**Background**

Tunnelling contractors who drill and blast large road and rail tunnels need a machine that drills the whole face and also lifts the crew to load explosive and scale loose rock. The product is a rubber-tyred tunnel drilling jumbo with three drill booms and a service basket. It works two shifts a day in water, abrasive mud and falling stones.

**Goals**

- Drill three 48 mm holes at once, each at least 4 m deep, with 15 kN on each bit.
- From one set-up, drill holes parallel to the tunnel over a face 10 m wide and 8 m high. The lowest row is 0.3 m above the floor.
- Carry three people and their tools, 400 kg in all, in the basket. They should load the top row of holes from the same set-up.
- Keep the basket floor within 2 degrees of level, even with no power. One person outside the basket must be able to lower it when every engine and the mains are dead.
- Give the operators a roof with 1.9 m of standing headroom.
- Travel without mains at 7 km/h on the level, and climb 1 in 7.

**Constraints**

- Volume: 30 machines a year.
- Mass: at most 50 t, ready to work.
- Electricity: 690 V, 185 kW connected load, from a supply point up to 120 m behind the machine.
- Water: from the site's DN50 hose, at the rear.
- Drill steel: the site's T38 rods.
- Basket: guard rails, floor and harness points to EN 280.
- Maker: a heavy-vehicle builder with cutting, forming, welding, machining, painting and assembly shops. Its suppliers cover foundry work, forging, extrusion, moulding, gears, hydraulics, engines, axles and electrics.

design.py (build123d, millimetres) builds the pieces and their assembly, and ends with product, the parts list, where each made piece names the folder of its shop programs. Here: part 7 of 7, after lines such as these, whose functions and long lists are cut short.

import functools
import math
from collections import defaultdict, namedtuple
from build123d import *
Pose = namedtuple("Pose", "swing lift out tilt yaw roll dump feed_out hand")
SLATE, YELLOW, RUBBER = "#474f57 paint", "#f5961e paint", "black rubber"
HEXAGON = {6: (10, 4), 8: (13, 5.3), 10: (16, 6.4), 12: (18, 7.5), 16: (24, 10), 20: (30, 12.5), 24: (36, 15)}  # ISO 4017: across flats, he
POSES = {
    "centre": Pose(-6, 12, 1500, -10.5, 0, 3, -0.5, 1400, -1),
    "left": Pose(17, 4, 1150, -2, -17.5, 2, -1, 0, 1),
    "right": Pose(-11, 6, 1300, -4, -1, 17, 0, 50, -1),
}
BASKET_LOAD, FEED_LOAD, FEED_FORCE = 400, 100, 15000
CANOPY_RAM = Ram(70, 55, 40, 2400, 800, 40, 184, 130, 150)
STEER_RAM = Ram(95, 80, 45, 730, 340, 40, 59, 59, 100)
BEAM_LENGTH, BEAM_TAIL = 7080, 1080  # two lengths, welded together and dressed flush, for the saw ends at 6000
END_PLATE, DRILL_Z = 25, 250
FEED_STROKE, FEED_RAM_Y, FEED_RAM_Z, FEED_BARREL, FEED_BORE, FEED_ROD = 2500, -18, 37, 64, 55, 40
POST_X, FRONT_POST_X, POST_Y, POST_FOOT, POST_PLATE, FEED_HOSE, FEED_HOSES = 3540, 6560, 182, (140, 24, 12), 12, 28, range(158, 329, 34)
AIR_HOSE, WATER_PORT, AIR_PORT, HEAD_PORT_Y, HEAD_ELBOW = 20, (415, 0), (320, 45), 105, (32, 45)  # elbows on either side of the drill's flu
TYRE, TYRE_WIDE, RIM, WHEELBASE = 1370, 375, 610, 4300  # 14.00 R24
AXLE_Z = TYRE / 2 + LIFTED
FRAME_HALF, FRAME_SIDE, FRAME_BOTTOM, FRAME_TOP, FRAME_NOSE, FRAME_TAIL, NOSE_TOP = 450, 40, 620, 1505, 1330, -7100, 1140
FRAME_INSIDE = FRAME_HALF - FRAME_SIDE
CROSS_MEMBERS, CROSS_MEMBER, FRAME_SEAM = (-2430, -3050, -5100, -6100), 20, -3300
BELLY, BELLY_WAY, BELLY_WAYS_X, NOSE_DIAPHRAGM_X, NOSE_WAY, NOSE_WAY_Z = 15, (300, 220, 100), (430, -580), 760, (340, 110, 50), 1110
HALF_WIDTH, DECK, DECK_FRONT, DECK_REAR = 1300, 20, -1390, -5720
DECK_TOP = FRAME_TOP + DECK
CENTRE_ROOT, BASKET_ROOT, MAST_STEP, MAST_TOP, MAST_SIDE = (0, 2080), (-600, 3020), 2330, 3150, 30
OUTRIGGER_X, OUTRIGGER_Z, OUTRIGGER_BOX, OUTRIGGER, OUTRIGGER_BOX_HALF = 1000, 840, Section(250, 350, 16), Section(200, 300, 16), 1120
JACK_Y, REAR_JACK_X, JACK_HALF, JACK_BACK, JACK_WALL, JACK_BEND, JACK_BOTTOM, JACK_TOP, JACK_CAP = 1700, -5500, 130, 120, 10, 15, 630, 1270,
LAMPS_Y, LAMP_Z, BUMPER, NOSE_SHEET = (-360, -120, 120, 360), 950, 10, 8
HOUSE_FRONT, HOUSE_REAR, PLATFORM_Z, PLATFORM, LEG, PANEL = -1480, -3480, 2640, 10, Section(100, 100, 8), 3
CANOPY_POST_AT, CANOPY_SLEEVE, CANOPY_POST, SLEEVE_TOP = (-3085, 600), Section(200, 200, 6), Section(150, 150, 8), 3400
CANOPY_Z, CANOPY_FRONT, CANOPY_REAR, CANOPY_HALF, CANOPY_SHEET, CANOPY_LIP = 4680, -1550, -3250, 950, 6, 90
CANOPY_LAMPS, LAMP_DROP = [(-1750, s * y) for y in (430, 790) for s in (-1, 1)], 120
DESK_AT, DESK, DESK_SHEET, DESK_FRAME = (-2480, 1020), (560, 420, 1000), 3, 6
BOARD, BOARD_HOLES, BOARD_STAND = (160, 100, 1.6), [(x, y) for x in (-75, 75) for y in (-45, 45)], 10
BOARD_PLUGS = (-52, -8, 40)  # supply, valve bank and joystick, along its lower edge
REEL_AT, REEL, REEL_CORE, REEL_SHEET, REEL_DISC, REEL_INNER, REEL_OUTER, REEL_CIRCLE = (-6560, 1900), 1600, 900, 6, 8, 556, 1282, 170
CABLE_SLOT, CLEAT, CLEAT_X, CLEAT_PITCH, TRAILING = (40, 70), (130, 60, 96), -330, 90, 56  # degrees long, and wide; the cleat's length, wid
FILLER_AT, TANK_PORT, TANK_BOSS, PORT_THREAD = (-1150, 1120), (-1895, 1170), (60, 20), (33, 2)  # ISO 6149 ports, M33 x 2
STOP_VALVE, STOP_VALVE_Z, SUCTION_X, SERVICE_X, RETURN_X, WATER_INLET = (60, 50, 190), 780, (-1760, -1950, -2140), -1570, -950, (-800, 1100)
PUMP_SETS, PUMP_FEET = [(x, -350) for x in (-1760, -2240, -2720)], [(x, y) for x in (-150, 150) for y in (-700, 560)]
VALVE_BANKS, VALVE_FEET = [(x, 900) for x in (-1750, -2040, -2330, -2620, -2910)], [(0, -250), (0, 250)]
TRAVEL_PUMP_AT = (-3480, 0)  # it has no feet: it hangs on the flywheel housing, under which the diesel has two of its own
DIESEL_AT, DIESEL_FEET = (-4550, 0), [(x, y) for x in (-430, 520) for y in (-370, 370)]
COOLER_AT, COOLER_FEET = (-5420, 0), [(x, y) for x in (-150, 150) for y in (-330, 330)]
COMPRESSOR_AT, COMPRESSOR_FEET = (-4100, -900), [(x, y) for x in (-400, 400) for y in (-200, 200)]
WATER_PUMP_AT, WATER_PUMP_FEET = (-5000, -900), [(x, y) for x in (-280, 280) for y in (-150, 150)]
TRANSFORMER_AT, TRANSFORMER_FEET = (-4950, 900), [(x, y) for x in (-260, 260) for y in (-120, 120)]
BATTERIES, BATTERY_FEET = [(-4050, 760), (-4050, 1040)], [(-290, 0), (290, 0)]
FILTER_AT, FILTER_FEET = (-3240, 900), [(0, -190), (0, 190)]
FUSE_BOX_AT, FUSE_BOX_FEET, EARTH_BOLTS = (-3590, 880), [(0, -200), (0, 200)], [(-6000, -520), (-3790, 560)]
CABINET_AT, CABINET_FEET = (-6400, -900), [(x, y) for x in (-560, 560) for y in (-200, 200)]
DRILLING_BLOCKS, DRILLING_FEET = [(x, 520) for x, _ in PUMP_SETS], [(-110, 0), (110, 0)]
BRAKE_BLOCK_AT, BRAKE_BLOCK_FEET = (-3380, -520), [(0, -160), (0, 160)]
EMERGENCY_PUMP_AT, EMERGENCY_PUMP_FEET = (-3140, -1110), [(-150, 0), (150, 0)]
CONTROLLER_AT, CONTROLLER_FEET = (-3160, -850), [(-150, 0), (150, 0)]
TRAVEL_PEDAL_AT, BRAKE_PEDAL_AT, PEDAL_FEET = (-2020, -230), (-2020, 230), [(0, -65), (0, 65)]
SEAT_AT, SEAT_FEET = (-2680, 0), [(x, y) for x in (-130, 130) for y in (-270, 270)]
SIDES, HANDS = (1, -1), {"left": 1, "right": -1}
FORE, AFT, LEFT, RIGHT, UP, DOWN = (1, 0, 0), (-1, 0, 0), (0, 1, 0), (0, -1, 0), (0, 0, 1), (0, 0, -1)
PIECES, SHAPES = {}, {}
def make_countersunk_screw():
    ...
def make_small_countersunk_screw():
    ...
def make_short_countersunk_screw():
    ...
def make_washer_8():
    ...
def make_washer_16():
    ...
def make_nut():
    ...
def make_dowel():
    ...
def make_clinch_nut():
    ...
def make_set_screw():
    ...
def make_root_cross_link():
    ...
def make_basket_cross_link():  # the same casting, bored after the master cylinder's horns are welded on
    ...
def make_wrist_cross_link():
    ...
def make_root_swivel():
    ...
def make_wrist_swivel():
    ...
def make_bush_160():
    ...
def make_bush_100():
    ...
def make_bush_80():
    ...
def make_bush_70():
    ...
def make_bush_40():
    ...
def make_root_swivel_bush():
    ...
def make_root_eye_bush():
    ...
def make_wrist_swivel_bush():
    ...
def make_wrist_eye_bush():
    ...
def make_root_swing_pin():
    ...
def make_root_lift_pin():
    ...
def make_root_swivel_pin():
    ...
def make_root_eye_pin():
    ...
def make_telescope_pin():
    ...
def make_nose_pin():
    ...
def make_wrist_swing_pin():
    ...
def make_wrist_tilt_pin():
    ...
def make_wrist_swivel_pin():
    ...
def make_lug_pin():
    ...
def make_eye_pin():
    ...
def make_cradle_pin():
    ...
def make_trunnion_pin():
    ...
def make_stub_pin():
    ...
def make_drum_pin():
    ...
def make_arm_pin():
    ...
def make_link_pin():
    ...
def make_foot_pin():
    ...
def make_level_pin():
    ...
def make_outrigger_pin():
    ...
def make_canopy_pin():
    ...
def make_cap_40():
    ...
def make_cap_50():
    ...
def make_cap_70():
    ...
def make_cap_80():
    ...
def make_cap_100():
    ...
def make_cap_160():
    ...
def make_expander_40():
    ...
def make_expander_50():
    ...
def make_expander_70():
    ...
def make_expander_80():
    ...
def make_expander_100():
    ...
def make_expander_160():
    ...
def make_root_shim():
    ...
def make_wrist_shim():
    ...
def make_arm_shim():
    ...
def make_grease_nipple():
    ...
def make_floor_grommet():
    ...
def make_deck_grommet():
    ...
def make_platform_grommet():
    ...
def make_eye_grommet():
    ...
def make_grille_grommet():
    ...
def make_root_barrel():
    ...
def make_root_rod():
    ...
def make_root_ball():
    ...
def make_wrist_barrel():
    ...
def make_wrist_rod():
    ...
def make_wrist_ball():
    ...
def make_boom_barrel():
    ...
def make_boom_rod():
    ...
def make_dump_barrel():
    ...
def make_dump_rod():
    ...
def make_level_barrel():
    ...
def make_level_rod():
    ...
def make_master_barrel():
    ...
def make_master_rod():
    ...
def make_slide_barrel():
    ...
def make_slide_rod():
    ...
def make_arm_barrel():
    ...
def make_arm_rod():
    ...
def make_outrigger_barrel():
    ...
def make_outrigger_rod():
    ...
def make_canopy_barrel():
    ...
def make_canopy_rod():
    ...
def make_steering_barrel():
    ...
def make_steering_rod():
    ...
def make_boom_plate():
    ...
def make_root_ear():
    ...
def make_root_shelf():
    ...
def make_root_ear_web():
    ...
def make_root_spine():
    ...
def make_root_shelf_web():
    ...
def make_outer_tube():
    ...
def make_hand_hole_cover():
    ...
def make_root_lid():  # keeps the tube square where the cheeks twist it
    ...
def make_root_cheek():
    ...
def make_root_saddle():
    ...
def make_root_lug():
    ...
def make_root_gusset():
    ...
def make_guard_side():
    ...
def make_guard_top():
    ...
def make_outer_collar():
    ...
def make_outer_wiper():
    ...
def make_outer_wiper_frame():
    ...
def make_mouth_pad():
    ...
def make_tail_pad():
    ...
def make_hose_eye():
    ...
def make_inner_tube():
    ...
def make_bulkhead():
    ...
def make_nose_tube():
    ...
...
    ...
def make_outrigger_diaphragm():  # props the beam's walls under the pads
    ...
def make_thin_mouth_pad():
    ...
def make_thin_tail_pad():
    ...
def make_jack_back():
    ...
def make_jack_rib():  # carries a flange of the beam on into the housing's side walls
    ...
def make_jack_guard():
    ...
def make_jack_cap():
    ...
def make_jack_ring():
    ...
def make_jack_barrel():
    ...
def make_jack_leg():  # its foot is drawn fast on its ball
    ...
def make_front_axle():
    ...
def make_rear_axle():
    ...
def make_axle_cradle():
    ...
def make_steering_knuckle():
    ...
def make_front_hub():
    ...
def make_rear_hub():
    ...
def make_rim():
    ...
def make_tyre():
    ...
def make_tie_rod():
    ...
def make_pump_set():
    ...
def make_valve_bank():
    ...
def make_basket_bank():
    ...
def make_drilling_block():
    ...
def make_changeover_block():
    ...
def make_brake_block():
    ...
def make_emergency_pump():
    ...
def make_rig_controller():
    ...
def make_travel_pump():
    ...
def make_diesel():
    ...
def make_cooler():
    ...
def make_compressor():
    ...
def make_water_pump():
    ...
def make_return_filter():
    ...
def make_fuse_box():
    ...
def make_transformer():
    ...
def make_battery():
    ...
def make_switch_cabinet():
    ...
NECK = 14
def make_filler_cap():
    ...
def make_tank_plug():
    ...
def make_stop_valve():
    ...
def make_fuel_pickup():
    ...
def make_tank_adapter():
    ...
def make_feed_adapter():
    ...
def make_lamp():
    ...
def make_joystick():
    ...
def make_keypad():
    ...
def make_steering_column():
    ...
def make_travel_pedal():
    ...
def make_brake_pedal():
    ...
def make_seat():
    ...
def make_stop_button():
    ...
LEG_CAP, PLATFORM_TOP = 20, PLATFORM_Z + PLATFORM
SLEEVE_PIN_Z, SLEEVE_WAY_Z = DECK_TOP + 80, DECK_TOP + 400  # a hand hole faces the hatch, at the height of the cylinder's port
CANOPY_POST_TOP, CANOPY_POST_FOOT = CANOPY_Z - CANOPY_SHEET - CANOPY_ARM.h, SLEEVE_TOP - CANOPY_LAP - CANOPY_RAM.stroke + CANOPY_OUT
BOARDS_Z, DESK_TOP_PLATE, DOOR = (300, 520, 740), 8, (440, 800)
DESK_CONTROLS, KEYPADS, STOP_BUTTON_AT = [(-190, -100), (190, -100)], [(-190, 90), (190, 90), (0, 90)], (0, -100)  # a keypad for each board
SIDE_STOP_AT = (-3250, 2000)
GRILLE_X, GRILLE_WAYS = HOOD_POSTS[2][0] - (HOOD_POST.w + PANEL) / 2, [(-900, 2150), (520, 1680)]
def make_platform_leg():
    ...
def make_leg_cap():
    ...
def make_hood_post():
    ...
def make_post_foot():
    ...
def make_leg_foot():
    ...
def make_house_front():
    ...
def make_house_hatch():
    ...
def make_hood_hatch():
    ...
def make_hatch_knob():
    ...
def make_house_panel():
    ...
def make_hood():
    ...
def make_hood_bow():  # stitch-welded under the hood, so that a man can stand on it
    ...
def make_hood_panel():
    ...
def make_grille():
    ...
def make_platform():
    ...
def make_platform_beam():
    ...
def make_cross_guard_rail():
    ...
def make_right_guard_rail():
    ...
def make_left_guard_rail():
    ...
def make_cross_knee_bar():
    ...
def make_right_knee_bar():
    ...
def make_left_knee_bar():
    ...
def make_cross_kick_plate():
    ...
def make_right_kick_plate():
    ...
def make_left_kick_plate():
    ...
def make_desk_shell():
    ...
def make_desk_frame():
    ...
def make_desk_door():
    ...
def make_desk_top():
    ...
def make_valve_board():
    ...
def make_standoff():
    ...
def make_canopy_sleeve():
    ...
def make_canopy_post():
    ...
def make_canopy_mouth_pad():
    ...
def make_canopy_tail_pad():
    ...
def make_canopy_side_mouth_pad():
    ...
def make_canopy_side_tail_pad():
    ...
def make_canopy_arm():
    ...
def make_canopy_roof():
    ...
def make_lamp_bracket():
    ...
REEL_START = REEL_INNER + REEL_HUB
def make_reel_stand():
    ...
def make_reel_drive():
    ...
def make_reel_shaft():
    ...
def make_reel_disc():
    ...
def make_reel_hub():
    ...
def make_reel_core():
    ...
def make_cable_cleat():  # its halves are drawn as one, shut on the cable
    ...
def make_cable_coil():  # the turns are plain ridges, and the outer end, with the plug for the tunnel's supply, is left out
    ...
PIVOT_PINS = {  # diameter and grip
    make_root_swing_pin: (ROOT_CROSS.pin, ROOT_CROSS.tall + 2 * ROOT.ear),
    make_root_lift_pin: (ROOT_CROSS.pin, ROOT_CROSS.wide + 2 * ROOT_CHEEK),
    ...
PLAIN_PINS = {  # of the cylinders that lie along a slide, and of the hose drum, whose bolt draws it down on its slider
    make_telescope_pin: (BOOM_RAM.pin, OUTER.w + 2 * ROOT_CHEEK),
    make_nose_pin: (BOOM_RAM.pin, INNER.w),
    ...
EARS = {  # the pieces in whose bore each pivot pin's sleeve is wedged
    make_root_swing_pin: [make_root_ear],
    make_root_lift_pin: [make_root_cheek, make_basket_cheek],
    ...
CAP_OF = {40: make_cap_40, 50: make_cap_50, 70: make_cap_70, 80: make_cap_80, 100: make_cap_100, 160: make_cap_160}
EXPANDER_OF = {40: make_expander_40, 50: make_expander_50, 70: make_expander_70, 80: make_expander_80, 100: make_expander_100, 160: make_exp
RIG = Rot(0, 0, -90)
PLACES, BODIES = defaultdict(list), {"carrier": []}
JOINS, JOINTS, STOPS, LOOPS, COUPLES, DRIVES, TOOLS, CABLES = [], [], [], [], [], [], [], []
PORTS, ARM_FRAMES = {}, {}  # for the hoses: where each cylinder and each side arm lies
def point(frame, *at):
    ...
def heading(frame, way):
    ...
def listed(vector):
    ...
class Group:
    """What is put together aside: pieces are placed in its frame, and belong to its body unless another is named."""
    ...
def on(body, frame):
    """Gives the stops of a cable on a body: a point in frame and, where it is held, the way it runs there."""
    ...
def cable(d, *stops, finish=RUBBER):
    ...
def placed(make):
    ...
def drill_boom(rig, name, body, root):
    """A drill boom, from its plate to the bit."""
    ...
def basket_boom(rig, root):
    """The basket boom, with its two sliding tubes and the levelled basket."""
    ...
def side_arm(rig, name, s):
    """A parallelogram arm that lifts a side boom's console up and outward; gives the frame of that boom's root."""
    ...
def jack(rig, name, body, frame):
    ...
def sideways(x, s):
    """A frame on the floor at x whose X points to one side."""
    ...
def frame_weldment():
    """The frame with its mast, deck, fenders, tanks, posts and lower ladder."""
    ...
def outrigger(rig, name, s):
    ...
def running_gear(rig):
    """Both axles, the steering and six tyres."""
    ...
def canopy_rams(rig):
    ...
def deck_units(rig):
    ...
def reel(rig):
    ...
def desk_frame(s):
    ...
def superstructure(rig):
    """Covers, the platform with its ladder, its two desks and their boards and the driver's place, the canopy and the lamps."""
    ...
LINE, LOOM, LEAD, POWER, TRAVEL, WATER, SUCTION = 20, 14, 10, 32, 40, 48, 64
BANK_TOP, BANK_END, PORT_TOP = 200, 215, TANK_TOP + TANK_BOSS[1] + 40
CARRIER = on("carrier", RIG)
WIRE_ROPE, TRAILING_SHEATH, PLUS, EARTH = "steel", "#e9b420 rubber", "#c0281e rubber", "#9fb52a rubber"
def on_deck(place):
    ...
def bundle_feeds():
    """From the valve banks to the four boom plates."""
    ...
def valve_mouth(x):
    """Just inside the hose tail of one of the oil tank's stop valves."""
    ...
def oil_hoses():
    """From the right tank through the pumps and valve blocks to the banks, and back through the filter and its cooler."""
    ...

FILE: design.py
def service_hoses():
    """Flushing water, which cools the oil on its way; air for the drills' lubrication; and the diesel's fuel, coolant, charge air and exhaust."""
    pump, unit, diesel, cooler = map(on_deck, (WATER_PUMP_AT, FILTER_AT, DIESEL_AT, COOLER_AT))
    cable(WATER, CARRIER(FRAME_TAIL, *WATER_INLET, FORE), CARRIER(-5950, -900, 1150, FORE), CARRIER(*DECK_WAYS["water"], DECK_TOP - 40, UP), pump(-260, 0, 140, FORE))
    cable(WATER, pump(-190, 0, 300, UP), CARRIER(-4850, -580, 2130, FORE), CARRIER(-3800, -540, 2200, FORE), CARRIER(-3420, -100, 2270, LEFT), CARRIER(-3450, 450, 2230),
          unit(-250, -80, 450), unit(-110, 60, 200, (1, 0, -0.7)))
    for k, drilling in enumerate(map(on_deck, DRILLING_BLOCKS)):
        cable(POWER, unit(110, -30 - 40 * k, 290, FORE), unit(330, -90 - 40 * k, 500), drilling(-50, 25, 320, DOWN))
        cable(LOOM, on_deck(COMPRESSOR_AT)(300, 0, 480, FORE), CARRIER(-3400, -450, 2320), CARRIER(-3050, 250, 2330), drilling(-100, -60, 620), drilling(-55, -25, 320, DOWN))
        for d, x in ((FEED_HOSE, -45), (AIR_HOSE, 45)):  # on into the boom's bundle
            cable(d, drilling(x, 50, 260, LEFT), on_deck(VALVE_BANKS[k])(x / 2, -10, BANK_TOP + 200, UP))
    cable(LINE, CARRIER(*TANK_PORT, PORT_TOP, UP), CARRIER(-2100, 1170, 1900), CARRIER(-3300, 1130, 1950), CARRIER(-3720, 520, 2000), diesel(350, 190, 400, RIGHT))
    cable(WATER, diesel(-450, -80, 740, AFT), cooler(90, -300, 800, AFT))
    cable(WATER, cooler(90, -340, 130, FORE), diesel(-480, -140, 120, FORE))
    cable(SUCTION, diesel(90, 370, 700, LEFT), diesel(-130, 590, 700, AFT), cooler(90, 350, 800, AFT))  # charge air
    cable(SUCTION, cooler(90, 150, 820, FORE), diesel(-450, 60, 760, (1, -0.2, -0.3)))
    cable(EXHAUST, diesel(-100, 280, 715, AFT), diesel(-330, 330, 715, AFT), CARRIER(*EXHAUST_WAY, DECK_TOP + 400, DOWN), CARRIER(*EXHAUST_WAY, FRAME_BOTTOM + 30, DOWN),
          finish="stainless steel")

def carrier_hoses():
    """The fifth valve bank's hoses to jacks, outriggers, canopy and reel."""
    service = on_deck(VALVE_BANKS[4])
    below = (service(0, -BANK_END, 60, RIGHT), CARRIER(-2925, 450, 1660), CARRIER(*DECK_WAYS["bank"], DECK_TOP, DOWN))
    forward = (CARRIER(-2780, 200, 1270), CARRIER(CROSS_MEMBERS[0], 120, 1220, FORE), CARRIER(-1400, 120, 1200, FORE), CARRIER(-200, 120, 1200, FORE))
    rearward = (CARRIER(-2950, 250, 1330), CARRIER(-3050, 150, 1230, AFT))
    for name, s in HANDS.items():
        box, beam = on("carrier", sideways(OUTRIGGER_X, s)), on(f"{name} outrigger", sideways(OUTRIGGER_X, s))
        cable(LINE, *below, *forward, CARRIER(NOSE_DIAPHRAGM_X, s * 40, NOSE_WAY_Z, FORE),
              box(FRAME_INSIDE, 0, JACK_WAYS["front"][1], FORE), box(OUTRIGGER_BOX_HALF - 200, 0, JACK_WAYS["front"][1] - 10, FORE),
              beam(JACK_Y - 340, 0, JACK_TOP - 110), beam(JACK_Y - 100, 0, JACK_TOP + 130, FORE), beam(JACK_Y, 0, JACK_TOP, DOWN))
        cable(LINE, *below, *forward, CARRIER(BELLY_WAYS_X[0], s * OUTRIGGER_WAY[0], NOTCH_TOP, (1, 0, -0.5)),
              CARRIER(OUTRIGGER_X - OUTRIGGER_BOX.w / 2, s * OUTRIGGER_WAY[0], OUTRIGGER_Z + OUTRIGGER_WAY[1], FORE),
              box(OUTRIGGER_RAM_Y + 10, 0, OUTRIGGER_Z + 33, DOWN))
        rear = on("carrier", sideways(REAR_JACK_X, s))
        cable(LINE, *below, *rearward, CARRIER(-5100, s * 100, 1200, AFT), rear(FRAME_INSIDE, 0, JACK_WAYS["rear"][1], FORE), rear(REAR_JACK_Y, 0, JACK_TOP, DOWN))
        x, y = CANOPY_POST_AT[0], s * CANOPY_POST_AT[1]
        round_sleeves = [CARRIER(-3050, 830, 2160), CARRIER(-3250, 780, 2200), CARRIER(-3330, 0, 2220), CARRIER(-3270, -760, 2080), CARRIER(-3170, -900, 1970)] * (s < 0)
        cable(LINE, service(0, s * 100, BANK_TOP, UP), *round_sleeves, *(CARRIER(x, y + s * out, SLEEVE_WAY_Z, (0, -s, 0)) for out in (160, CANOPY_RAM.barrel / 2)))
    cable(LINE, service(0, 100, BANK_TOP, UP), CARRIER(-3240, 1100, 2000), CARRIER(-3600, 800, 2050), CARRIER(-3900, 530, 1850), CARRIER(-5300, 540, 1700),
          CARRIER(GRILLE_X, *GRILLE_WAYS[1], AFT), CARRIER(REEL_AT[0] + 300, 200, 1750),
          CARRIER(REEL_AT[0] + 85, 130, REEL_AT[1], AFT))


def driving_hoses():
    """From the brake block to the steering unit and the brake pedal, and on to the steering cylinder and the brakes of each axle."""
    brakes, rear_axle = on_deck(BRAKE_BLOCK_AT), on("rear axle", RIG * Pos(-WHEELBASE, 0, AXLE_Z))
    hole = on("carrier", RIG * Pos(*PLATFORM_WAYS[-1], PLATFORM_TOP))
    rise = (CARRIER(-3230, -400, 2100), CARRIER(-2900, -330, 2520, FORE), CARRIER(-2250, -230, 2540), hole(0, 0, -30, UP))
    cable(POWER, brakes(60, -60, 90, FORE), *rise, hole(-130, 0, 170, AFT))
    cable(LINE, brakes(60, -15, 90, FORE), *rise, hole(30, 110, 110), hole(-80, BRAKE_PEDAL_AT[1], 45, AFT))
    below = (CARRIER(-3200, -380, 1680), CARRIER(*DECK_WAYS["brakes"], DECK_TOP, DOWN))
    cable(LINE, brakes(60, 30, 90, FORE), *below, CARRIER(-3500, -150, 1230, AFT), CARRIER(-4350, -50, 1230, AFT), PORTS["steering"](140, 220, 0),
          PORTS["steering"](140, STEER_RAM.barrel / 2, 0, RIGHT))
    cable(LINE, brakes(60, 65, 90, FORE), *below, CARRIER(-3500, -250, 1150), CARRIER(-3900, -220, 820), rear_axle(110, -210, 0, AFT))
    cable(LINE, brakes(60, 100, 90, FORE), *below, CARRIER(-3050, -170, 1230, FORE), CARRIER(CROSS_MEMBERS[0], -150, 1100, FORE), CARRIER(-1450, -130, 910),
          CARRIER(-600, -190, 850), CARRIER(-110, -210, AXLE_Z, FORE))


def wiring():
    """690 V from the reel through the cabinet to the motors, and 24 V from the batteries to boards, banks, buttons and lamps."""
    cabinet, transformer, fuses, diesel = map(on_deck, (CABINET_AT, TRANSFORMER_AT, FUSE_BOX_AT, DIESEL_AT))
    coil, first = on("reel", RIG * Pos(REEL_AT[0], 0, REEL_AT[1])), REEL_OUTER - REEL_DISC - CLEAT[2] / 2
    cable(TRAILING, coil(0, first, -REEL_CORE / 2, (-1, 0, 0.4)), *(coil(CLEAT_X, first, s * CLEAT[1] / 2, UP) for s in (-1, 1)),
          coil(-170, first - 160, 230, (1, -1, 0)), coil(0, REEL_START + 40, 0, RIGHT), coil(0, REEL_INNER, 0, RIGHT), finish=TRAILING_SHEATH)
    cable(TRAILING, CARRIER(REEL_AT[0], FRAME_HALF - 420, REEL_AT[1], RIGHT), cabinet(REEL_AT[0] - CABINET_AT[0], 280, 300, RIGHT), finish=TRAILING_SHEATH)
    inward = (cabinet(520, 0, GRILLE_WAYS[0][1] - DECK_TOP, FORE), CARRIER(GRILLE_X, *GRILLE_WAYS[0], FORE))
    for pump in map(on_deck, PUMP_SETS):
        cable(POWER, *inward, CARRIER(-4900, -700, 2300), CARRIER(-3100, -900, 2400), pump(-120, -450, 880), pump(0, -230, 560, DOWN))
    cable(LINE, *inward, on_deck(WATER_PUMP_AT)(-100, -100, 600), on_deck(WATER_PUMP_AT)(120, 0, 265, DOWN))
    cable(LINE, *inward, on_deck(COMPRESSOR_AT)(-500, 0, 700), on_deck(COMPRESSOR_AT)(-180, 0, 570, DOWN))
    cable(LINE, *inward, CARRIER(-5230, -550, 2335), CARRIER(-5050, 500, 2335), transformer(0, 0, 480, DOWN))
    posts = [[on_deck(place)(x, 0, 260, UP) for x in (-210, 210)] for place in BATTERIES]
    cable(LOOM, posts[0][1], on_deck(BATTERIES[0])(210, 140, 380), posts[1][1][:2] + (-posts[1][1][2],))
    plus, minus, fused = posts[0][0], posts[1][0], fuses(0, 0, 330, UP)
    cable(LOOM, plus, on_deck(BATTERIES[0])(50, 0, 480), fuses(-60, -80, 280, FORE), finish=PLUS)
    cable(LOOM, minus, on_deck(BATTERIES[1])(-130, -140, 440), CARRIER(-3950, 580, 1880), CARRIER(*EARTH_BOLTS[1], DECK_TOP + HEXAGON[16][1], DOWN))
    cable(LOOM, fuses(0, -125, 250, RIGHT), CARRIER(-3850, 480, 1900), diesel(260, 190, 300, RIGHT), finish=PLUS)
    cable(LOOM, minus, on_deck(BATTERIES[0])(-300, -100, 470), diesel(160, 190, 300, RIGHT))
    cable(LOOM, transformer(220, 0, 400, FORE), CARRIER(-4050, 900, 2050), fuses(-60, 40, 280, FORE), finish=PLUS)
    cable(LOOM, transformer(220, 80, 400, FORE), on_deck(BATTERIES[1])(-330, 0, 450), minus[:2] + (-minus[2],))
    banks, controller, pump = [on_deck(place) for place in VALVE_BANKS], on_deck(CONTROLLER_AT), on_deck(TRAVEL_PUMP_AT)
    sockets = [(bank(-60, 230, 720), bank(-40, 200, 170, DOWN)) for bank in banks]
    served = {1: (sockets[0], sockets[1], sockets[4]), -1: (sockets[2], sockets[3], (CARRIER(-2850, -450, 2300), CARRIER(-3250, 0, 2200), pump(120, 90, 440, DOWN)))}
    to_cabinet = (CARRIER(-3400, -1000, 2350, AFT), CARRIER(-5000, -1100, 2300), CARRIER(GRILLE_X, *GRILLE_WAYS[0], AFT), cabinet(520, 0, GRILLE_WAYS[0][1] - DECK_TOP, AFT))
    for s in SIDES:
        desk, forward, over = on("carrier", desk_frame(s)), CARRIER(-3420, 860, 2250), [CARRIER(-3330, y, 2380, RIGHT) for y in (500, -650)] * (s < 0)
        rise = (CARRIER(DESK_AT[0], s * DESK_AT[1], PLATFORM_Z - 150, UP), desk(0, 0, 60, UP))
        fall = tuple((body, at, -way) for body, at, way in rise[::-1])
        for k, z in enumerate(BOARDS_Z):
            def plug(number, into):
                return desk(BOARD_PLUGS[number], DESK[1] / 2 - BOARD_STAND - 6, z - BOARD[1] / 2, (0, 0, into))

            lane = 20 + 40 * k
            cable(LEAD, fused, forward, *over, CARRIER(-3000, s * 900, 2380, FORE), *rise, desk(BOARD_PLUGS[0], lane, z - 150), plug(0, 1))
            cable(LEAD, plug(1, -1), desk(BOARD_PLUGS[1], lane, z - 150), *fall, *served[s][k])
            for x, y in [KEYPADS[k], *DESK_CONTROLS[k:k + 1]]:
                cable(LEAD, plug(2, -1), desk(90, 120, z - 130), desk(210, 60, z), desk(x, y, DESK[2] - 90, UP), desk(x, y, DESK[2] + DESK_TOP_PLATE - NECK, UP))
        behind = [CARRIER(-3300, y, 2400, RIGHT) for y in (600, -700)] * (s > 0)
        cable(LEAD, desk(*STOP_BUTTON_AT, DESK[2] + DESK_TOP_PLATE - NECK, DOWN), *fall, CARRIER(-3150, s * 950, 2400), *behind, *to_cabinet)
        cable(LEAD, CARRIER(SIDE_STOP_AT[0], s * (HALF_WIDTH - NECK), SIDE_STOP_AT[1], (0, -s, 0)), CARRIER(SIDE_STOP_AT[0] - 40, s * 1050, 2250), *behind, *to_cabinet)
        canopy = on("canopy", RIG)
        fork = canopy(-2940, s * 600, CANOPY_POST_TOP - 200, UP)
        loop = [CARRIER(-2935, s * y, SLEEVE_TOP - drop, way) for y, drop, way in  # it hangs from the sleeve's top, and the rising canopy draws it up
                ((600, 60, UP), (540, 0, (0, -s, 0)), (480, 60, DOWN), (480, 240, DOWN), (420, 300, (0, -s, 0)), (360, 240, UP))]
        inner, outer = (canopy(x + 5 - NECK, y, CANOPY_Z - CANOPY_SHEET - LAMP_DROP, FORE) for x, y in CANOPY_LAMPS if y * s > 0)
        cable(LEAD, fused, forward, *over, CARRIER(-3000, s * 900, 2420, FORE), CARRIER(-2100, s * 680, 2520),
              CARRIER(PLATFORM_WAYS[-2][0], s * PLATFORM_WAYS[-2][1], PLATFORM_Z, UP), CARRIER(-2050, s * 600, PLATFORM_TOP + 60),
              CARRIER(-2750, s * 600, PLATFORM_TOP + 30, AFT), CARRIER(-2935, s * 600, PLATFORM_TOP + 250, UP), *loop, fork, canopy(-2600, s * 500, CANOPY_POST_TOP), inner)
        cable(LEAD, fork, canopy(-2600, s * 710, CANOPY_POST_TOP), outer)
    for end in (diesel(450, 60, 740, AFT), on_deck(BRAKE_BLOCK_AT)(0, 125, 60, RIGHT)):
        cable(LEAD, pump(120, 90, 440, UP), pump(60, -60, 720), end)
    hole = on("carrier", RIG * Pos(*PLATFORM_WAYS[-1], PLATFORM_TOP))
    seat = (CARRIER(SEAT_AT[0] + 150, -125, PLATFORM_TOP + 30, FORE), hole(-150, -125, 30, FORE))
    for start in ([hole(-80, TRAVEL_PEDAL_AT[1], 45, FORE)], seat):
        cable(LEAD, *start, hole(20, -120, 90), hole(0, -35, -30, DOWN), CARRIER(-2300, -150, 2560, AFT), CARRIER(-3150, 0, 2450), pump(120, 90, 440, DOWN))
    crossing = (CARRIER(-2900, 350, 2450, RIGHT), CARRIER(-2900, -700, 2450, RIGHT))
    cable(LEAD, banks[3](0, 0, BANK_TOP + 150, AFT), CARRIER(-2820, 750, 2250), *crossing, *to_cabinet)  # the basket's stop button, out of its bundle
    for bank in banks:
        cable(LEAD, bank(-40, -200, 170, UP), bank(-60, -260, 720), *crossing, controller(60, 0, 115, DOWN))
    cable(LEAD, pump(120, 90, 440, UP), CARRIER(-3290, -450, 2250), controller(-60, 0, 115, DOWN))
    for place, bank in zip(DRILLING_BLOCKS, banks):
        cable(LEAD, bank(-40, -BANK_END, 140, RIGHT), on_deck(place)(50, 50, 140, RIGHT))
        cable(LEAD, fused, CARRIER(-3420, 860, 2250), CARRIER(-2950, 800, 2280, FORE), on_deck(place)(0, 30, 320, DOWN))
    behind = (CARRIER(-3520, 600, 2330, RIGHT), CARRIER(-3480, -650, 2420, RIGHT))
    cable(LEAD, fused, *behind, controller(-60, 0, 115, DOWN))
    cable(LINE, fused, *behind, on_deck(EMERGENCY_PUMP_AT)(-50, 0, 300, DOWN), finish=PLUS)
    cable(LEAD, banks[3](45, 30, 170, UP), CARRIER(-2750, 780, 2250), *crossing, on_deck(EMERGENCY_PUMP_AT)(75, 0, 110, DOWN))  # from its buttons
    for y, finish in ((-80, RUBBER), (-45, PLUS)):  # the stop relay's output to the contactor's coil, and its own supply from ahead of the contactor
        cable(LEAD, *inward, CARRIER(-5000, -800, 2330), CARRIER(-4000, -650, 2330, FORE), CARRIER(-3750, -300, 2330, LEFT), CARRIER(-3650, 500, 2250),
              fuses(0, y, 330, DOWN), finish=finish)
    cable(LOOM, cabinet(400, 280, 150, LEFT), CARRIER(*EARTH_BOLTS[0], DECK_TOP + HEXAGON[16][1], DOWN), finish=EARTH)
    for y in LAMPS_Y:
        cable(LEAD, fused, CARRIER(-3450, 550, 2000), CARRIER(-3200, 130, 1900), CARRIER(DECK_WAYS["travel"][0] + 40, 0, DECK_TOP, DOWN),
              CARRIER(-3050, -100, 1250, FORE), CARRIER(-200, -100, 1200, FORE), CARRIER(NOSE_DIAPHRAGM_X, -100, NOSE_WAY_Z, FORE),
              CARRIER(1100, y, 1050), CARRIER(FRAME_NOSE + BUMPER - NECK, y, LAMP_Z, FORE))


# ---------------------------------------------------------------- The whole rig, in the order of its assembly

ORDER = Group("rig", "carrier", RIG)
ORDER.add(frame_weldment())
ROOTS = {"centre": RIG * Pos(CENTRE_ROOT[0], 0, CENTRE_ROOT[1])} | {name: side_arm(ORDER, name, s) for name, s in HANDS.items()}
for name, s in HANDS.items():
    jack(ORDER, f"{name} rear jack", "carrier", sideways(REAR_JACK_X, s) * Pos(REAR_JACK_Y, 0, 0))
canopy_rams(ORDER)
deck_units(ORDER)
running_gear(ORDER)
for name, s in HANDS.items():
    outrigger(ORDER, name, s)
reel(ORDER)
superstructure(ORDER)
BASKET_PLATE = RIG * Pos(BASKET_ROOT[0], 0, BASKET_ROOT[1])
BASKET_FLOOR = basket_boom(ORDER, BASKET_PLATE)
BOOMS = {name: drill_boom(ORDER, name, "carrier" if name == "centre" else f"{name} console", root) for name, root in ROOTS.items()}
bundle_feeds()
oil_hoses()
service_hoses()
carrier_hoses()
driving_hoses()
wiring()

AIM = {
    "centre": Pose(4, -2, 900, 2, -4, -25, 0, 700, -1),
    "left": Pose(24, -8, 1500, 8, -24, -35, 0, 300, 1),
    "right": Pose(-24, -8, 1500, 8, 24, 35, 0, 300, -1),
}
AXES = dict(zip(("swing", "lift", "telescope", "feed tilt", "feed swing", "feed roll", "feed extension"), (0, 1, 2, 3, 4, 5, 7)))


def aiming(more_out=0):
    return {f"{name} {axis}": aim[k] - POSES[name][k] + more_out * (axis == "feed extension") for name, aim in AIM.items() for axis, k in AXES.items()}


def drilling(depth, turns):
    return {f"{name} {axis}": value for name in AIM for axis, value in (("feed cylinder", depth), ("rotation", -360 * turns))}


SHOW = [
    {"move": aiming() | {"left arm": -14, "right arm": -14, "basket swing": -8, "basket lift": -8, "basket telescope": -900, "basket top telescope": -900}, "seconds": 2},
    {"move": aiming(900), "seconds": 0.6},
    {"move": drilling(FEED_STROKE, 8), "seconds": 2.2, "steady": True},
    {"move": drilling(0, 10) | {"left feed dump": 12}, "seconds": 1.2},
]


if __name__ == "__main__":
    assembly = Compound(children=[
        *placed(make_countersunk_screw),  # Countersunk screw
        *placed(make_small_countersunk_screw),  # Small countersunk screw
        *placed(make_short_countersunk_screw),  # Short countersunk screw
        *placed(make_washer_8),  # Washer 8
        *placed(make_washer_16),  # Washer 16
        *placed(make_nut),  # Nut
        *placed(make_dowel),  # Dowel
        *placed(make_clinch_nut),  # Clinch nut
        *placed(make_set_screw),  # Set screw
        *placed(make_root_cross_link),  # Root cross link
        *placed(make_basket_cross_link),  # Basket cross link
        *placed(make_wrist_cross_link),  # Wrist cross link
        *placed(make_root_swivel),  # Root swivel
        *placed(make_wrist_swivel),  # Wrist swivel
        *placed(make_bush_160),  # Bush 160
        *placed(make_bush_100),  # Bush 100
        *placed(make_bush_80),  # Bush 80
        *placed(make_bush_70),  # Bush 70
        *placed(make_bush_40),  # Bush 40
        *placed(make_root_swivel_bush),  # Root swivel bush
        *placed(make_root_eye_bush),  # Root eye bush
        *placed(make_wrist_swivel_bush),  # Wrist swivel bush
        *placed(make_wrist_eye_bush),  # Wrist eye bush
        *placed(make_root_swing_pin),  # Root swing pin
        *placed(make_root_lift_pin),  # Root lift pin
        *placed(make_root_swivel_pin),  # Root swivel pin
        *placed(make_root_eye_pin),  # Root eye pin
        *placed(make_telescope_pin),  # Telescope pin
        *placed(make_nose_pin),  # Nose pin
        *placed(make_wrist_swing_pin),  # Wrist swing pin
        *placed(make_wrist_tilt_pin),  # Wrist tilt pin
        *placed(make_wrist_swivel_pin),  # Wrist swivel pin
        *placed(make_lug_pin),  # Lug pin
        *placed(make_eye_pin),  # Eye pin
        *placed(make_cradle_pin),  # Cradle pin
        *placed(make_trunnion_pin),  # Trunnion pin
        *placed(make_stub_pin),  # Stub pin
        *placed(make_drum_pin),  # Drum pin
        *placed(make_arm_pin),  # Arm pin
        *placed(make_link_pin),  # Link pin
        *placed(make_foot_pin),  # Foot pin
        *placed(make_level_pin),  # Level pin
        *placed(make_outrigger_pin),  # Outrigger pin
        *placed(make_canopy_pin),  # Canopy pin
        *placed(make_cap_40),  # Cap 40
        *placed(make_cap_50),  # Cap 50
        *placed(make_cap_70),  # Cap 70
        *placed(make_cap_80),  # Cap 80
        *placed(make_cap_100),  # Cap 100
        *placed(make_cap_160),  # Cap 160
        *placed(make_expander_40),  # Expander 40
        *placed(make_expander_50),  # Expander 50
        *placed(make_expander_70),  # Expander 70
        *placed(make_expander_80),  # Expander 80
        *placed(make_expander_100),  # Expander 100
        *placed(make_expander_160),  # Expander 160
        *placed(make_root_shim),  # Root shim
        *placed(make_wrist_shim),  # Wrist shim
        *placed(make_arm_shim),  # Arm shim
        *placed(make_grease_nipple),  # Grease nipple
        *placed(make_floor_grommet),  # Floor grommet
        *placed(make_deck_grommet),  # Deck grommet
        *placed(make_platform_grommet),  # Platform grommet
        *placed(make_eye_grommet),  # Eye grommet
        *placed(make_grille_grommet),  # Grille grommet
        *placed(make_root_barrel),  # Root barrel
        *placed(make_root_rod),  # Root rod
        *placed(make_root_ball),  # Root ball
        *placed(make_wrist_barrel),  # Wrist barrel
        *placed(make_wrist_rod),  # Wrist rod
        *placed(make_wrist_ball),  # Wrist ball
        *placed(make_boom_barrel),  # Boom barrel
        *placed(make_boom_rod),  # Boom rod
        *placed(make_dump_barrel),  # Dump barrel
        *placed(make_dump_rod),  # Dump rod
        *placed(make_level_barrel),  # Level barrel
        *placed(make_level_rod),  # Level rod
        *placed(make_master_barrel),  # Master barrel
        *placed(make_master_rod),  # Master rod
        *placed(make_slide_barrel),  # Slide barrel
        *placed(make_slide_rod),  # Slide rod
        *placed(make_arm_barrel),  # Arm barrel
        *placed(make_arm_rod),  # Arm rod
        *placed(make_outrigger_barrel),  # Outrigger barrel
        *placed(make_outrigger_rod),  # Outrigger rod
        *placed(make_canopy_barrel),  # Canopy barrel
        *placed(make_canopy_rod),  # Canopy rod
        *placed(make_steering_barrel),  # Steering barrel
        *placed(make_steering_rod),  # Steering rod
        *placed(make_boom_plate),  # Boom plate
        *placed(make_root_ear),  # Root ear
        *placed(make_root_shelf),  # Root shelf
        *placed(make_root_ear_web),  # Root ear web
        *placed(make_root_spine),  # Root spine
        *placed(make_root_shelf_web),  # Root shelf web
        *placed(make_outer_tube),  # Outer tube
        *placed(make_hand_hole_cover),  # Hand hole cover
        *placed(make_root_lid),  # Root lid
        *placed(make_root_cheek),  # Root cheek
        *placed(make_root_saddle),  # Root saddle
        *placed(make_root_lug),  # Root lug
        *placed(make_root_gusset),  # Root gusset
        *placed(make_guard_side),  # Guard side
        *placed(make_guard_top),  # Guard top
        *placed(make_outer_collar),  # Outer collar
        *placed(make_outer_wiper),  # Outer wiper
        *placed(make_outer_wiper_frame),  # Outer wiper frame
        *placed(make_mouth_pad),  # Mouth pad
        *placed(make_tail_pad),  # Tail pad
        *placed(make_hose_eye),  # Hose eye
        *placed(make_inner_tube),  # Inner tube
        *placed(make_bulkhead),  # Bulkhead
        *placed(make_nose_tube),  # Nose tube
        *placed(make_nose_lid),  # Nose lid
        *placed(make_nose_cheek),  # Nose cheek
        *placed(make_nose_saddle),  # Nose saddle
        *placed(make_nose_lug),  # Nose lug
        *placed(make_nose_gusset),  # Nose gusset
        *placed(make_head_plate),  # Head plate
        *placed(make_head_ear),  # Head ear
        *placed(make_head_shelf),  # Head shelf
        *placed(make_head_ear_web),  # Head ear web
        *placed(make_head_spine),  # Head spine
        *placed(make_head_shelf_web),  # Head shelf web
        *placed(make_wrist_guard),  # Wrist guard
        *placed(make_roll_housing),  # Roll housing
        *placed(make_roll_shaft),  # Roll shaft
        *placed(make_knee_flange),  # Knee flange
        *placed(make_knee_side),  # Knee side
        *placed(make_knee_brace),  # Knee brace
        *placed(make_knee_web),  # Knee web
        *placed(make_knee_hub),  # Knee hub
        *placed(make_knee_stub),  # Knee stub
        *placed(make_hose_horn),  # Hose horn
        *placed(make_cradle_tube),  # Cradle tube
        *placed(make_cradle_cheek),  # Cradle cheek
        *placed(make_cradle_hub),  # Cradle hub
        *placed(make_cradle_lug),  # Cradle lug
        *placed(make_cradle_lid),  # Cradle lid
        *placed(make_cradle_seat),  # Cradle seat
        *placed(make_feed_beam),  # Feed beam
        *placed(make_feed_beam_tail),  # Feed beam tail
        *placed(make_wear_strip),  # Wear strip
        *placed(make_v_pad),  # V pad
        *placed(make_v_holder),  # V holder
        *placed(make_tail_plate),  # Tail plate
        *placed(make_nose_plate),  # Nose plate
        *placed(make_nose_rib),  # Nose rib
        *placed(make_guide_shelf),  # Guide shelf
        *placed(make_nose_buffer),  # Nose buffer
        *placed(make_guide_bush),  # Guide bush
        *placed(make_feed_barrel),  # Feed barrel
        *placed(make_feed_rod),  # Feed rod
        *placed(make_sheave),  # Sheave
        *placed(make_sheave_outer_ring),  # Sheave outer ring
        *placed(make_sheave_inner_ring),  # Sheave inner ring
        *placed(make_rope_anchor),  # Rope anchor
        *placed(make_rope_terminal),  # Rope terminal
        *placed(make_carriage),  # Carriage
        *placed(make_drill_riser),  # Drill riser
        *placed(make_hose_guard),  # Hose guard
        *placed(make_guide_slider),  # Guide slider
        *placed(make_guide_post),  # Guide post
        *placed(make_drum_slider),  # Drum slider
        *placed(make_drum_disc),  # Drum disc
        *placed(make_drum_shell),  # Drum shell
        *placed(make_hose_post),  # Hose post
        *placed(make_hose_post_foot),  # Hose post foot
        *placed(make_rock_drill),  # Rock drill
        *placed(make_drill_shank),  # Drill shank
        *placed(make_rod_coupling),  # Rod coupling
        *placed(make_drill_rod),  # Drill rod
        *placed(make_drill_bit),  # Drill bit
        *placed(make_basket_outer_tube),  # Basket outer tube
        *placed(make_basket_cheek),  # Basket cheek
        *placed(make_master_horn),  # Master horn
        *placed(make_master_lug),  # Master lug
        *placed(make_basket_middle_tube),  # Basket middle tube
        *placed(make_twin_ring),  # Twin ring
        *placed(make_basket_top_tube),  # Basket top tube
        *placed(make_narrow_mouth_pad),  # Narrow mouth pad
        *placed(make_narrow_tail_pad),  # Narrow tail pad
        *placed(make_middle_collar),  # Middle collar
        *placed(make_middle_wiper),  # Middle wiper
        *placed(make_middle_wiper_frame),  # Middle wiper frame
        *placed(make_twin_barrel),  # Twin barrel
        *placed(make_twin_rear_rod),  # Twin rear rod
        *placed(make_twin_front_rod),  # Twin front rod
        *placed(make_tip_cheek),  # Tip cheek
        *placed(make_tip_hub),  # Tip hub
        *placed(make_tip_lug),  # Tip lug
        *placed(make_basket_floor),  # Basket floor
        *placed(make_cross_bearer),  # Cross bearer
        *placed(make_long_bearer),  # Long bearer
        *placed(make_keel),  # Keel
        *placed(make_level_lug),  # Level lug
        *placed(make_toe_board),  # Toe board
        *placed(make_hand_rail),  # Hand rail
        *placed(make_knee_rail),  # Knee rail
        *placed(make_rear_knee_rail),  # Rear knee rail
        *placed(make_front_knee_rail),  # Front knee rail
        *placed(make_rail_post),  # Rail post
        *placed(make_grab_rail),  # Grab rail
        *placed(make_drop_bar),  # Drop bar
        *placed(make_drop_sleeve),  # Drop sleeve
        *placed(make_drop_collar),  # Drop collar
        *placed(make_harness_eye),  # Harness eye
        *placed(make_roof_post),  # Roof post
        *placed(make_roof_stay),  # Roof stay
        *placed(make_roof_post_cap),  # Roof post cap
        *placed(make_basket_roof),  # Basket roof
        *placed(make_tool_box),  # Tool box
        *placed(make_tool_box_end),  # Tool box end
        *placed(make_pendant_stand),  # Pendant stand
        *placed(make_pendant),  # Pendant
        *placed(make_arm_side),  # Arm side
        *placed(make_arm_flange),  # Arm flange
        *placed(make_arm_lid),  # Arm lid
        *placed(make_arm_hub),  # Arm hub
        *placed(make_arm_lug),  # Arm lug
        *placed(make_link_bar),  # Link bar
        *placed(make_link_hub),  # Link hub
        *placed(make_console_cheek),  # Console cheek
        *placed(make_console_back),  # Console back
        *placed(make_console_web),  # Console web
        *placed(make_console_rib),  # Console rib
        *placed(make_console_face),  # Console face
        *placed(make_console_lid),  # Console lid
        *placed(make_left_frame_side),  # Left frame side
        *placed(make_right_frame_side),  # Right frame side
        *placed(make_rear_frame_side),  # Rear frame side
        *placed(make_cross_member),  # Cross member
        *placed(make_belly_plate),  # Belly plate
        *placed(make_nose_diaphragm),  # Nose diaphragm
        *placed(make_axle_pad),  # Axle pad
        *placed(make_nose_top),  # Nose top
        *placed(make_bumper),  # Bumper
        *placed(make_mast_face),  # Mast face

        *placed(make_basket_face),  # Basket face
        *placed(make_mast_side),  # Mast side
        *placed(make_mast_step),  # Mast step
        *placed(make_mast_plate),  # Mast plate
        *placed(make_left_arch_top),  # Left arch top
        *placed(make_right_arch_top),  # Right arch top
        *placed(make_arch_wall),  # Arch wall
        *placed(make_deck),  # Deck
        *placed(make_fender),  # Fender
        *placed(make_fender_lip),  # Fender lip
        *placed(make_tank_shell),  # Tank shell
        *placed(make_tank_boss),  # Tank boss
        *placed(make_tank_end),  # Tank end
        *placed(make_oil_tank_end),  # Oil tank end
        *placed(make_cleaning_ring),  # Cleaning ring
        *placed(make_cleaning_gasket),  # Cleaning gasket
        *placed(make_cleaning_cover),  # Cleaning cover
        *placed(make_rear_skirt),  # Rear skirt
        *placed(make_tail_bumper),  # Tail bumper
        *placed(make_lower_stile),  # Lower stile
        *placed(make_upper_stile),  # Upper stile
        *placed(make_rung),  # Rung
        *placed(make_ladder_step),  # Ladder step
        *placed(make_outrigger_box),  # Outrigger box
        *placed(make_outrigger_band),  # Outrigger band
        *placed(make_outrigger_beam),  # Outrigger beam
        *placed(make_outrigger_diaphragm),  # Outrigger diaphragm
        *placed(make_thin_mouth_pad),  # Thin mouth pad
        *placed(make_thin_tail_pad),  # Thin tail pad
        *placed(make_jack_back),  # Jack back
        *placed(make_jack_rib),  # Jack rib
        *placed(make_jack_guard),  # Jack guard
        *placed(make_jack_cap),  # Jack cap
        *placed(make_jack_ring),  # Jack ring
        *placed(make_jack_barrel),  # Jack barrel
        *placed(make_jack_leg),  # Jack leg
        *placed(make_front_axle),  # Front axle
        *placed(make_rear_axle),  # Rear axle
        *placed(make_axle_cradle),  # Axle cradle
        *placed(make_steering_knuckle),  # Steering knuckle
        *placed(make_front_hub),  # Front hub
        *placed(make_rear_hub),  # Rear hub
        *placed(make_rim),  # Rim
        *placed(make_tyre),  # Tyre
        *placed(make_tie_rod),  # Tie rod
        *placed(make_pump_set),  # Pump set
        *placed(make_valve_bank),  # Valve bank
        *placed(make_basket_bank),  # Basket bank
        *placed(make_drilling_block),  # Drilling block
        *placed(make_changeover_block),  # Changeover block
        *placed(make_brake_block),  # Brake block
        *placed(make_emergency_pump),  # Emergency pump
        *placed(make_rig_controller),  # Rig controller
        *placed(make_travel_pump),  # Travel pump
        *placed(make_diesel),  # Diesel
        *placed(make_cooler),  # Cooler
        *placed(make_compressor),  # Compressor
        *placed(make_water_pump),  # Water pump
        *placed(make_return_filter),  # Return filter
        *placed(make_fuse_box),  # Fuse box
        *placed(make_transformer),  # Transformer
        *placed(make_battery),  # Battery
        *placed(make_switch_cabinet),  # Switch cabinet
        *placed(make_filler_cap),  # Filler cap
        *placed(make_tank_plug),  # Tank plug
        *placed(make_stop_valve),  # Stop valve
        *placed(make_fuel_pickup),  # Fuel pickup
        *placed(make_tank_adapter),  # Tank adapter
        *placed(make_feed_adapter),  # Feed adapter
        *placed(make_lamp),  # Lamp
        *placed(make_joystick),  # Joystick
        *placed(make_keypad),  # Keypad
        *placed(make_steering_column),  # Steering column
        *placed(make_travel_pedal),  # Travel pedal
        *placed(make_brake_pedal),  # Brake pedal
        *placed(make_seat),  # Seat
        *placed(make_stop_button),  # Stop button
        *placed(make_platform_leg),  # Platform leg
        *placed(make_leg_cap),  # Leg cap
        *placed(make_hood_post),  # Hood post
        *placed(make_post_foot),  # Post foot
        *placed(make_leg_foot),  # Leg foot
        *placed(make_house_front),  # House front
        *placed(make_house_hatch),  # House hatch
        *placed(make_hood_hatch),  # Hood hatch
        *placed(make_hatch_knob),  # Hatch knob
        *placed(make_house_panel),  # House panel
        *placed(make_hood),  # Hood
        *placed(make_hood_bow),  # Hood bow
        *placed(make_hood_panel),  # Hood panel
        *placed(make_grille),  # Grille
        *placed(make_platform),  # Platform
        *placed(make_platform_beam),  # Platform beam
        *placed(make_cross_guard_rail),  # Cross guard rail
        *placed(make_right_guard_rail),  # Right guard rail
        *placed(make_left_guard_rail),  # Left guard rail
        *placed(make_cross_knee_bar),  # Cross knee bar
        *placed(make_right_knee_bar),  # Right knee bar
        *placed(make_left_knee_bar),  # Left knee bar
        *placed(make_cross_kick_plate),  # Cross kick plate
        *placed(make_right_kick_plate),  # Right kick plate
        *placed(make_left_kick_plate),  # Left kick plate
        *placed(make_desk_shell),  # Desk shell
        *placed(make_desk_frame),  # Desk frame
        *placed(make_desk_door),  # Desk door
        *placed(make_desk_top),  # Desk top
        *placed(make_valve_board),  # Valve board
        *placed(make_standoff),  # Standoff
        *placed(make_canopy_sleeve),  # Canopy sleeve
        *placed(make_canopy_post),  # Canopy post
        *placed(make_canopy_mouth_pad),  # Canopy mouth pad
        *placed(make_canopy_tail_pad),  # Canopy tail pad
        *placed(make_canopy_side_mouth_pad),  # Canopy side mouth pad
        *placed(make_canopy_side_tail_pad),  # Canopy side tail pad
        *placed(make_canopy_arm),  # Canopy arm
        *placed(make_canopy_roof),  # Canopy roof
        *placed(make_lamp_bracket),  # Lamp bracket
        *placed(make_reel_stand),  # Reel stand
        *placed(make_reel_drive),  # Reel drive
        *placed(make_reel_shaft),  # Reel shaft
        *placed(make_reel_disc),  # Reel disc
        *placed(make_reel_hub),  # Reel hub
        *placed(make_reel_core),  # Reel core
        *placed(make_cable_cleat),  # Cable cleat
        *placed(make_cable_coil),  # Cable coil
        *placed("Bolt M20x55"),  # Bolt M20x55
        *placed("Bolt M20x45"),  # Bolt M20x45
        *placed("Bolt M16x35"),  # Bolt M16x35
        *placed("Bolt M16x55"),  # Bolt M16x55
        *placed("Bolt M12x25"),  # Bolt M12x25
        *placed("Bolt M16x45"),  # Bolt M16x45
        *placed("Bolt M16x20"),  # Bolt M16x20
        *placed("Bolt M10x25"),  # Bolt M10x25
        *placed("Bolt M24x55"),  # Bolt M24x55
        *placed("Bolt M20x65"),  # Bolt M20x65
        *placed("Bolt M20x50"),  # Bolt M20x50
        *placed("Bolt M24x50"),  # Bolt M24x50
        *placed("Bolt M8x25"),  # Bolt M8x25
        *placed("Bolt M8x12"),  # Bolt M8x12
        *placed("Screw M3x8"),  # Screw M3x8
        *placed("Bolt M6x10"),  # Bolt M6x10
        *placed("Bolt M10x20"),  # Bolt M10x20
        *placed("Bolt M20x30"),  # Bolt M20x30
        *placed("Bolt M12x20"),  # Bolt M12x20
        *placed("Bolt M10x35"),  # Bolt M10x35
        *placed("Bolt M10x80"),  # Bolt M10x80
        *placed("Bolt M12x35"),  # Bolt M12x35
        *placed("Bolt M24x70"),  # Bolt M24x70
        *placed("Bolt M10x16"),  # Bolt M10x16
        *placed("Screw M20x50"),  # Screw M20x50
        *placed("Screw M10x50"),  # Screw M10x50
        *placed("Bolt M16x60"),  # Bolt M16x60
        *placed("Bolt M12x40"),  # Bolt M12x40
        *placed("Bolt M12x45"),  # Bolt M12x45
        *placed("Bolt M16x110"),  # Bolt M16x110
        *placed("Bolt M12x50"),  # Bolt M12x50
        *placed("Screw M8x20"),  # Screw M8x20
    ])
    product = {
        "name": "Three-boom tunnel drilling jumbo with service basket",
        "yearly": 30,

        "pieces": PIECES,
        "bodies": BODIES,
        "joins": JOINS,
        "joints": JOINTS,
        "stops": STOPS,
        "loops": LOOPS,
        "couples": COUPLES,
        "drives": DRIVES,
        "tools": TOOLS,
        "carries": [{"on": [BASKET_FLOOR], "newtons": 9.81 * BASKET_LOAD}],
        # Each rope anchor is screwed to its beam or carriage, both dowel holes are reamed through the pair, and the two are marked to stay together.
        "tolerances": {"together": [["Rope anchor", "Feed beam"], ["Rope anchor", "Carriage"]]},
        # 690 V, 250 A: trailing cable, slip ring, isolator and earth-fault relay in the cabinet; from there three star-delta starters (60 A each)
        #   feed the pump sets through 7 x 10 mm2, and two direct starters (10 A each) the compressor and the water pump, which run only with a pump set,
        #   and a breaker the transformer, through 4 x 2.5 mm2. Each cable has an earth core, and the earth bar has a lead to a bolt of its own on the deck.
        # 24 V, 60 A: rectifier and alternator, buffered by two batteries in series whose minus is bolted to the deck. The fuse box feeds the starter (250 A)
        #   and the emergency pump (125 A), and ahead of its stop contactor, with 10 A each, the stop relay, the controller and two groups of four lamps (7 A).
        #   So the rig starts and drives without mains, and a stop leaves the light on. Behind the contactor lie six boards and three drilling blocks, with 10 A each.
        # Each board has its keypad, which picks what its levers move, and one load: the bank (8 A) of a drill boom, of the basket or of the carrier,
        #   or the travel pump, brake block and diesel (6 A). A boom's board has a joystick, and the last the pedal and the seat's switch. A drilling block (5 A), stroke sensors,
        #   encoders, the jacks' pressure sensors and the basket's control box are on their bank's bus, whose lead runs in the hose sleeves.
        # The rig controller is on all six buses, so it knows every axis, and a section opens only while it consents.
        # Oil, 700 l in the right tank: each pump set draws through a stop valve and feeds one drilling block (percussion, rotation, feed) and through it that
        #   boom's bank (eight sections in use). The diesel's service pump feeds the brake block, which serves brakes and steering first. The changeover block
        #   lets either supply work all five banks; that of the carrier has four jacks, two outriggers, two side arms, canopy and reel. All oil returns
        #   through the filter and its cooler. The travel pump drives the two axle motors; its charge pump draws from the service pump's line, and its
        #   80 l/min leave through the flushing valves, the three cases and the radiator's oil cooler, in the wind of the diesel's fan. The left tank holds the fuel.
        # Load-holding valves and spring-applied brakes hold every axis but the drills' rotation when it has no oil; the brake block's accumulators
        #   release the brakes through the pedal's valve. With diesel and mains dead, one man at the left hatch lowers the basket by its bank's hand overrides,
        #   with the hand pump or the emergency pump's button on that bank. The master cylinder keeps the floor level meanwhile; the bank's levelling section only trims it.
        # Water, 15 bar: stop valve at the tail, booster pump, oil cooler, the drilling blocks, and through the bundles and round the drums to the flushing heads.
        #   Oiled air goes the same way to the front heads.
        # The stop buttons (two desks, two sides, basket) are wired in two channels to the stop relay in the cabinet, which drops all five motor
        #   contactors and the contactor in the fuse box, and with that the diesel's fuel valve and the 24 V of the boards, blocks and banks.
        "cables": CABLES,
        "order": ORDER.steps,
        "show": SHOW,
        "spec": {
            "grams": 38_000_000,
            "volts": 690,
            "watts": 185_000,
            "flows": [  # through the oil tank, from its return to each pump's stop valve; the rest of each circuit runs in hoses and bought units
                {"of": "oil", "bar": 0.1, "in": valve_mouth(RETURN_X), "out": valve_mouth(x), "bore": STOP_VALVE[1] - 2} for x in (*SUCTION_X, SERVICE_X)
            ],
            "loads": [{"on": nose, "newtons": FEED_FORCE, "way": listed(heading(feed, AFT)), "at": listed(point(feed, BEAM_LENGTH + END_PLATE, 0, DRILL_Z))}
            for nose, feed in BOOMS.values()],
        },
    }
